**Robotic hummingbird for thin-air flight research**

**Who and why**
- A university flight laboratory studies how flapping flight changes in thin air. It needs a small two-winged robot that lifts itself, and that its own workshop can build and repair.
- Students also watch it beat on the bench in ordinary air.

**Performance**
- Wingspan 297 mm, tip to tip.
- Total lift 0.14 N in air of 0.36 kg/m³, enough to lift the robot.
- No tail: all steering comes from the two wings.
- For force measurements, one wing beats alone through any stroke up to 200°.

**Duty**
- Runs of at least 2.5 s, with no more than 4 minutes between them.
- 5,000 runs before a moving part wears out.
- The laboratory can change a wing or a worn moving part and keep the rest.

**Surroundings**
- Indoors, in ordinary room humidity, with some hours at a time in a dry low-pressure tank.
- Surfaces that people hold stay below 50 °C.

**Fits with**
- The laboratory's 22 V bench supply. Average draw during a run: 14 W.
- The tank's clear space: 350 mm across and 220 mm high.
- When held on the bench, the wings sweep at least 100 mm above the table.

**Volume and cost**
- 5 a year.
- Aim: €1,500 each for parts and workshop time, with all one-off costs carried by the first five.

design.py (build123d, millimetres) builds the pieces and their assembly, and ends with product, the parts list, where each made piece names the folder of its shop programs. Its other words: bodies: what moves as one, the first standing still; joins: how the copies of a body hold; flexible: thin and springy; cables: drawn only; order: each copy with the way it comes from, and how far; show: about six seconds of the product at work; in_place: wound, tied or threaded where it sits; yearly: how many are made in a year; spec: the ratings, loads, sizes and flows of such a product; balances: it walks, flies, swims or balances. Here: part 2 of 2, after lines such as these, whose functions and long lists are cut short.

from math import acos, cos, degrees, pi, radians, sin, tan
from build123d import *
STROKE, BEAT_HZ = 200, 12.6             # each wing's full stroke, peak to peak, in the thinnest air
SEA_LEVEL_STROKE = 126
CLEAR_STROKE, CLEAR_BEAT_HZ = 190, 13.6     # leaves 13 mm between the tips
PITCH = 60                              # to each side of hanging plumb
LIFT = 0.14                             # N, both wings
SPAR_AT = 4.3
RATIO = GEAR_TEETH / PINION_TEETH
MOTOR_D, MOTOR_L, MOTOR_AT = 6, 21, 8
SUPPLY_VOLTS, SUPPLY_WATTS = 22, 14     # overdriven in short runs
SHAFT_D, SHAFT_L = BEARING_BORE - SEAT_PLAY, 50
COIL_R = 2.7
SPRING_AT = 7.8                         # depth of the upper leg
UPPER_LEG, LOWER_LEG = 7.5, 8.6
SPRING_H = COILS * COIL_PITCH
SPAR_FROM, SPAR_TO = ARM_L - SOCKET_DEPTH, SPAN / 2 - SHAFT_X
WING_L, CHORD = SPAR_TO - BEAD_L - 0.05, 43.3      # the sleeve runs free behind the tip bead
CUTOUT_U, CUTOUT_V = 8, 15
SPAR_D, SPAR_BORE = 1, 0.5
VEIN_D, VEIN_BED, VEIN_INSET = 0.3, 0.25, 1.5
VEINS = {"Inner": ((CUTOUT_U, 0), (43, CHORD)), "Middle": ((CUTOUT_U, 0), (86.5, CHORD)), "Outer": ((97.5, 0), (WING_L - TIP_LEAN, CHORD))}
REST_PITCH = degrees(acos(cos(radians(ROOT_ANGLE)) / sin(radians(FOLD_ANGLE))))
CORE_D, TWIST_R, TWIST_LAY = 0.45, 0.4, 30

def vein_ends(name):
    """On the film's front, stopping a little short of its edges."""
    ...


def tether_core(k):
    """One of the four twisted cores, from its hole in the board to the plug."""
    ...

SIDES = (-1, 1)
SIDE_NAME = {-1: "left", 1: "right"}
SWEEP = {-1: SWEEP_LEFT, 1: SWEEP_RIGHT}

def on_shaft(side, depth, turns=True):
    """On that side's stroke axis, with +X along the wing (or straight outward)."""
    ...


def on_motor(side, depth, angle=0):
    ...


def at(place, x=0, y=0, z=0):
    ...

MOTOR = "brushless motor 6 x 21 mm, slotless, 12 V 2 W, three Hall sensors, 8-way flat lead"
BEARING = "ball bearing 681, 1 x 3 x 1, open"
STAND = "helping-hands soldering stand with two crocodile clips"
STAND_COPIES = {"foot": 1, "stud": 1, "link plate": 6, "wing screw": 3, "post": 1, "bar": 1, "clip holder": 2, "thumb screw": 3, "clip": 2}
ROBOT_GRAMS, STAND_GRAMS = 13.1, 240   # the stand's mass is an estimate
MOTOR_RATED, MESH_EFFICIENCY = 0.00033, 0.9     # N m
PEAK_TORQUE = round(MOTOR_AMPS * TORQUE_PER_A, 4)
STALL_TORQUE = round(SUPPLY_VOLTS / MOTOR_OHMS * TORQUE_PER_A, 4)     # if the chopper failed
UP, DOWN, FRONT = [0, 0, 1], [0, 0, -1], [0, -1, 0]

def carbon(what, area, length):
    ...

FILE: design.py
def wing_drive(side):
    """Bodies, joins, joints and steps of one side."""
    n, name = (3 + side) // 2, SIDE_NAME[side]
    gear, spring, film = (f"{name.title()} {piece}-1" for piece in ("gear", "spring", "wing film"))
    stator, cap, rotor, pinion, shaft, collar, spar, bead, tack = (f"{piece}-{n}" for piece in ("Motor stator", "Motor cap", "Motor rotor", "Pinion", "Shaft", "Collar", "Spar", "Tip bead", "Lead tack"))
    inner, outer = ([f"{piece}-{k}" for k in (n, n + 2)] for piece in ("Bearing inner ring", "Bearing outer ring"))
    veins = [f"{v} vein-{n}" for v in VEINS]
    lead, socket = f"{name.title()} motor lead-1", f"Lead socket-{3 - n}"
    hub = on_shaft(side, SPAR_AT)
    span = list(Vector(at(hub, 1)) - hub.position)
    forward = [0, 0, -side]
    return {
        "bodies": {f"{name} rotor": [rotor, pinion], f"{name} arm": [gear, shaft, spar, bead, *inner, collar], f"{name} wing": [film, *veins]},
        # The upper bearing locates the shaft, which slides in the lower one; the collar is captive between ring and gear.
        "joins": [[stator, "Frame-1", "glue"], [pinion, rotor, "glue"], [shaft, gear, "glue"], [spar, gear, "glue"], [bead, spar, "glue"],
                  *[[r, "Frame-1", "glue"] for r in outer], [inner[0], shaft, "glue"], [spring, "Frame-1", "glue"],
                  *[[film, v, "glue"] for v in veins], [socket, "Control board-1", "solder"], [lead, socket, "press"], [tack, "Control board-1", "glue"], [tack, lead, "glue"]],
        "joints": [{"name": f"{name} stroke", "type": "hinge", "on": "body", "moves": f"{name} arm", "at": at(hub), "axis": forward, "range": [-STROKE / 2 - SWEEP[side], STROKE / 2 - SWEEP[side]]},
                   {"name": f"{name} motor", "type": "hinge", "on": "body", "moves": f"{name} rotor", "at": at(on_motor(side, MOTOR_AT)), "axis": forward},
                   # The root sleeves stay on the shaft while the veined panel turns on the spar, and the slack between them turns inside out.
                   # The air twists the film: the whole range at three quarters of the span
                   {"name": f"{name} pitch", "type": "hinge", "on": f"{name} arm", "moves": f"{name} wing", "at": at(hub, CUTOUT_U), "axis": [side * c for c in span],
                    "range": [-PITCH - round(REST_PITCH), PITCH - round(REST_PITCH)], "holds_by": "load"}],
        "slings": [[film, f"{name} arm", f"{name} wing"]],      # a plastic film that folds like cloth
        "couples": [{"follows": f"{name} motor", "drive": f"{name} stroke", "ratio": -RATIO, "between": [pinion, gear]}],
        "springs": [{"copy": spring, "from": ["body", at(on_shaft(side, SPRING_AT, False), -LOWER_LEG, side * COIL_R, -SPRING_H)], "to": [f"{name} arm", at(on_shaft(side, SPRING_AT), UPPER_LEG, side * COIL_R)]}],
        "drives": [{"joint": f"{name} stroke", "by": [stator, rotor], "rated": round(MOTOR_RATED * RATIO * MESH_EFFICIENCY, 4), "peak": PEAK_TORQUE, "speed": round(pi * max(BEAT_HZ * STROKE, CLEAR_BEAT_HZ * CLEAR_STROKE), -1), "brake": False}],
        "tools": [{"on": spar, "at": at(hub, WING_L), "payload_kg": 0}],
        "loads": [{"on": spar, "newtons": LIFT / 2, "way": UP, "at": at(hub, 0.75 * WING_L)}, {"joint": f"{name} stroke", "newton_metres": STALL_TORQUE}],
        "order": [
            {"put": [outer[1], inner[1]], "from": DOWN, "travel": 5},
            {"group": f"{name} film", "steps": [{"put": [film]}, *[{"put": [v], "from": FRONT, "travel": 30} for v in veins]]},
            {"group": f"{name} wing", "steps": [{"put": [gear]}, {"put": [spring], "from": DOWN, "travel": 10}, {"put": [spar], "from": span, "travel": 10},
                                                {"put": [f"@{name} film"], "from": span, "travel": WING_L + 5}, {"put": [bead], "from": span, "travel": 5}]},
            {"put": [f"@{name} wing"], "from": [side, 0, 0], "travel": 25},
            # The upper bearing is bonded flush with the shaft's end on the bench; its shoulder then stops the shaft, and the gear is lifted against the collar.
            {"group": f"{name} shaft", "steps": [{"put": [shaft]}, {"put": [collar], "from": UP, "travel": 5}, {"put": [outer[0], inner[0]], "from": UP, "travel": 5}]},
            {"put": [f"@{name} shaft"], "from": UP, "travel": SHAFT_L + 2},
            {"group": f"{name} motor", "steps": [{"put": [stator, cap, rotor]}, {"put": [pinion], "from": UP, "travel": 8}]},
            {"put": [f"@{name} motor"], "from": DOWN, "travel": 30}],
    }


def beat(stroke, seconds):
    """Each film trails its spar, hangs plumb at the turn, and has flipped when the wing is a fifth of the way back to mid-stroke."""
    steps = []
    for way in (1, -1):
        for reach, trail, share in ((0.8, way, 0.3), (1, 0, 0.1), (0.8, -way, 0.1)):
            move = {f"{SIDE_NAME[s]} stroke": round(way * reach * stroke / 2 - SWEEP[s], 1) for s in SIDES}
            move |= {f"{SIDE_NAME[s]} pitch": (trail - 1) * round(REST_PITCH) for s in SIDES}
            steps.append({"move": move, "seconds": round(share * seconds, 2), "steady": True})
    return steps


LEFT, RIGHT = wing_drive(-1), wing_drive(1)
product = {
    "name": "Robotic hummingbird, 297 mm span, in its stand",
    "yearly": 5,
    "pieces": {
        "Frame": {"folder": "frame", "material": "resin", "finish": "#e8e6de plastic"},     # frosted clear resin
        "Pinion": {"folder": "pinion", "material": "free-cutting steel 11SMnPb30", "finish": "blackened steel"},
        "Left gear": {"folder": "left_gear", "material": "PA6", "finish": "white plastic"},
        "Right gear": {"folder": "right_gear", "material": "PA6", "finish": "white plastic"},
        "Left spring": {"folder": "left_spring", "material": "spring steel", "finish": "steel", "flexible": True},
        "Right spring": {"folder": "right_spring", "material": "spring steel", "finish": "steel", "flexible": True},
        "Collar": {"folder": "collar", "material": "PA6", "finish": "white plastic"},
        "Tip bead": {"folder": "tip_bead", "material": "PA6", "finish": "white plastic"},
        "Left wing film": {"folder": "left_wing_film", "material": "PET", "finish": "#8f6d08 plastic", "flexible": True},
        "Right wing film": {"folder": "right_wing_film", "material": "PET", "finish": "#8f6d08 plastic", "flexible": True},
        "Control board": {"folder": "control_board", "material": "FR4", "finish": "black plastic"},
        "Motor stator": {"bought": MOTOR, "finish": "stainless steel", "grams": 2.3},
        "Motor cap": {"bought": MOTOR, "finish": "black plastic", "grams": 0.2},
        "Motor rotor": {"bought": MOTOR, "finish": "stainless steel", "grams": 0.43},
        "Left motor lead": {"bought": MOTOR, "finish": "#d9741a plastic", "grams": 0.07, "flexible": True},
        "Right motor lead": {"bought": MOTOR, "finish": "#d9741a plastic", "grams": 0.07, "flexible": True},
        "Bearing inner ring": {"bought": BEARING, "finish": "steel", "grams": 0.01},
        "Bearing outer ring": {"bought": BEARING, "finish": "steel", "grams": 0.02},
        "Shaft": carbon(f"rod 1.0, ground to {SHAFT_D}, ends chamfered", pi / 4 * SHAFT_D ** 2, SHAFT_L),
        "Spar": carbon("tube 1.0 x 0.5", pi / 4 * (SPAR_D ** 2 - SPAR_BORE ** 2), SPAR_TO - SPAR_FROM),
        **{f"{v} vein": carbon("rod 0.3", pi / 4 * VEIN_D ** 2, (vein_ends(v)[1] - vein_ends(v)[0]).length) for v in VEINS},
        "Lead socket": {"bought": "FPC connector, 8-way, 0.5 pitch, for 0.3 mm ends, with locking slider, 0.5 A a contact", "finish": "white plastic", "grams": 0.08},
        "Tether plug": {"bought": "keyed 4-way plug, 2.0 pitch, 2 A, for the 22 V bench supply", "finish": "white plastic", "grams": 0.2},
        "Tether relief": {"bought": "flexible epoxy resin, one bead", "material": "resin", "finish": "black plastic", "grams": 0.02},
        "Lead tack": {"bought": "flexible epoxy resin, one dot", "material": "resin", "finish": "black plastic", "grams": 0.008},
        "Tether sleeve": {"bought": "heat-shrink tube 2.4 to 1.2, cut to 9 mm", "finish": "#cfc25a plastic", "grams": 0.01},
        **{f"Stand {p}": {"bought": STAND, "material": "mild steel S235", "finish": "nickel"} for p in STAND_COPIES},
        "Stand clip": {"bought": STAND, "material": "mild steel S235", "finish": "nickel", "flexible": True},
        "Stand foot": {"bought": STAND, "material": "cast iron", "finish": "black paint"},
    },
    "bodies": {"body": ["Frame-1"], **LEFT["bodies"], **RIGHT["bodies"]},
    "joins": [*LEFT["joins"], *RIGHT["joins"], ["Control board-1", "Frame-1", "glue"], ["Tether relief-1", "Control board-1", "glue"]],
    **{key: LEFT[key] + RIGHT[key] for key in ("joints", "slings", "couples", "springs", "drives", "tools")},
    # Rails: 22 V, 1 A peak from the bench supply, limited to 1.2 A in place of a fuse, through the tether (22 V, ground, RX, TX) to J1, clamped there by D2;
    #   5 V, 45 mA from the step-down module U5 for the drivers' logic and the Hall sensors; 3.3 V, 20 mA of that from U6 for U1 and U4.
    # Left motor and its three Hall sensors: its own 8-way flat lead to J3, driver U3, bridge Q7 to Q12.
    # Right motor and its Hall sensors: its own 8-way flat lead to J2, driver U2, bridge Q1 to Q6.
    # Each driver chops at 0.49 A, also with its wing held, so the sockets' 0.5 A contacts bear the peak.
    # Two timers of U1 count the stroke from the Hall signals, and time their edges for the part of a count, starting where the springs rest. Inertial sensor U4: I2C on the board.
    # Stop: the supply's output switch cuts the 22 V; R1 holds both drivers off until U1 enables them, and again if its watchdog resets it.
    #   U1 ends a run after 3 s, after 0.1 s without a Hall count, or when the heat summed from a driver's current output means 110 C. No brakes, no fan.
    "cables": [{"d": CORE_D, "finish": colour, "through": tether_core(k)} for k, colour in enumerate(("#d9a79b plastic", "#e6d8cf plastic", "#d9c9a0 plastic", "#d9b9b0 plastic"))],
    # Frame and shaft are bonded with cyanoacrylate, which parts with debonder. Freed at its gear and its upper seat, a shaft draws out upward with its bearing;
    #   freed at the nub, gear, spring and wing then come out sideways. With the board debonded, the motors draw out downward.
    "order": [
        {"group": "robot", "steps": [
            {"put": ["Frame-1"]}, *LEFT["order"], *RIGHT["order"],
            {"group": "board", "steps": [{"put": ["Control board-1"]}, {"put": ["Lead socket-1", "Lead socket-2"], "from": FRONT, "travel": 5}, {"put": ["Tether relief-1"], "in_place": "poured"}]},
            {"put": ["@board"], "from": DOWN, "travel": 25},
            {"put": ["Left motor lead-1", "Right motor lead-1"], "in_place": "threaded"},
            {"put": ["Lead tack-1", "Lead tack-2"], "in_place": "poured"}]},
        {"put": [f"Stand {p}-{k + 1}" for p, count in STAND_COPIES.items() for k in range(count)]},
        {"put": ["@robot"], "from": UP, "travel": 40},
        {"put": ["Tether sleeve-1"], "in_place": "threaded"},
        {"put": ["Tether plug-1"], "from": UP, "travel": 10}],
    "show": [*beat(SEA_LEVEL_STROKE, 1.7), *beat(SEA_LEVEL_STROKE, 1.3), *beat(CLEAR_STROKE, 1.4), *beat(CLEAR_STROKE, 1.2), {"move": {"left stroke": 0, "right stroke": 0}, "seconds": 0.5}],
    "balances": True,
    "spec": {"grams": ROBOT_GRAMS + STAND_GRAMS, "volts": SUPPLY_VOLTS, "watts": SUPPLY_WATTS, "loads": LEFT["loads"] + RIGHT["loads"]},
}
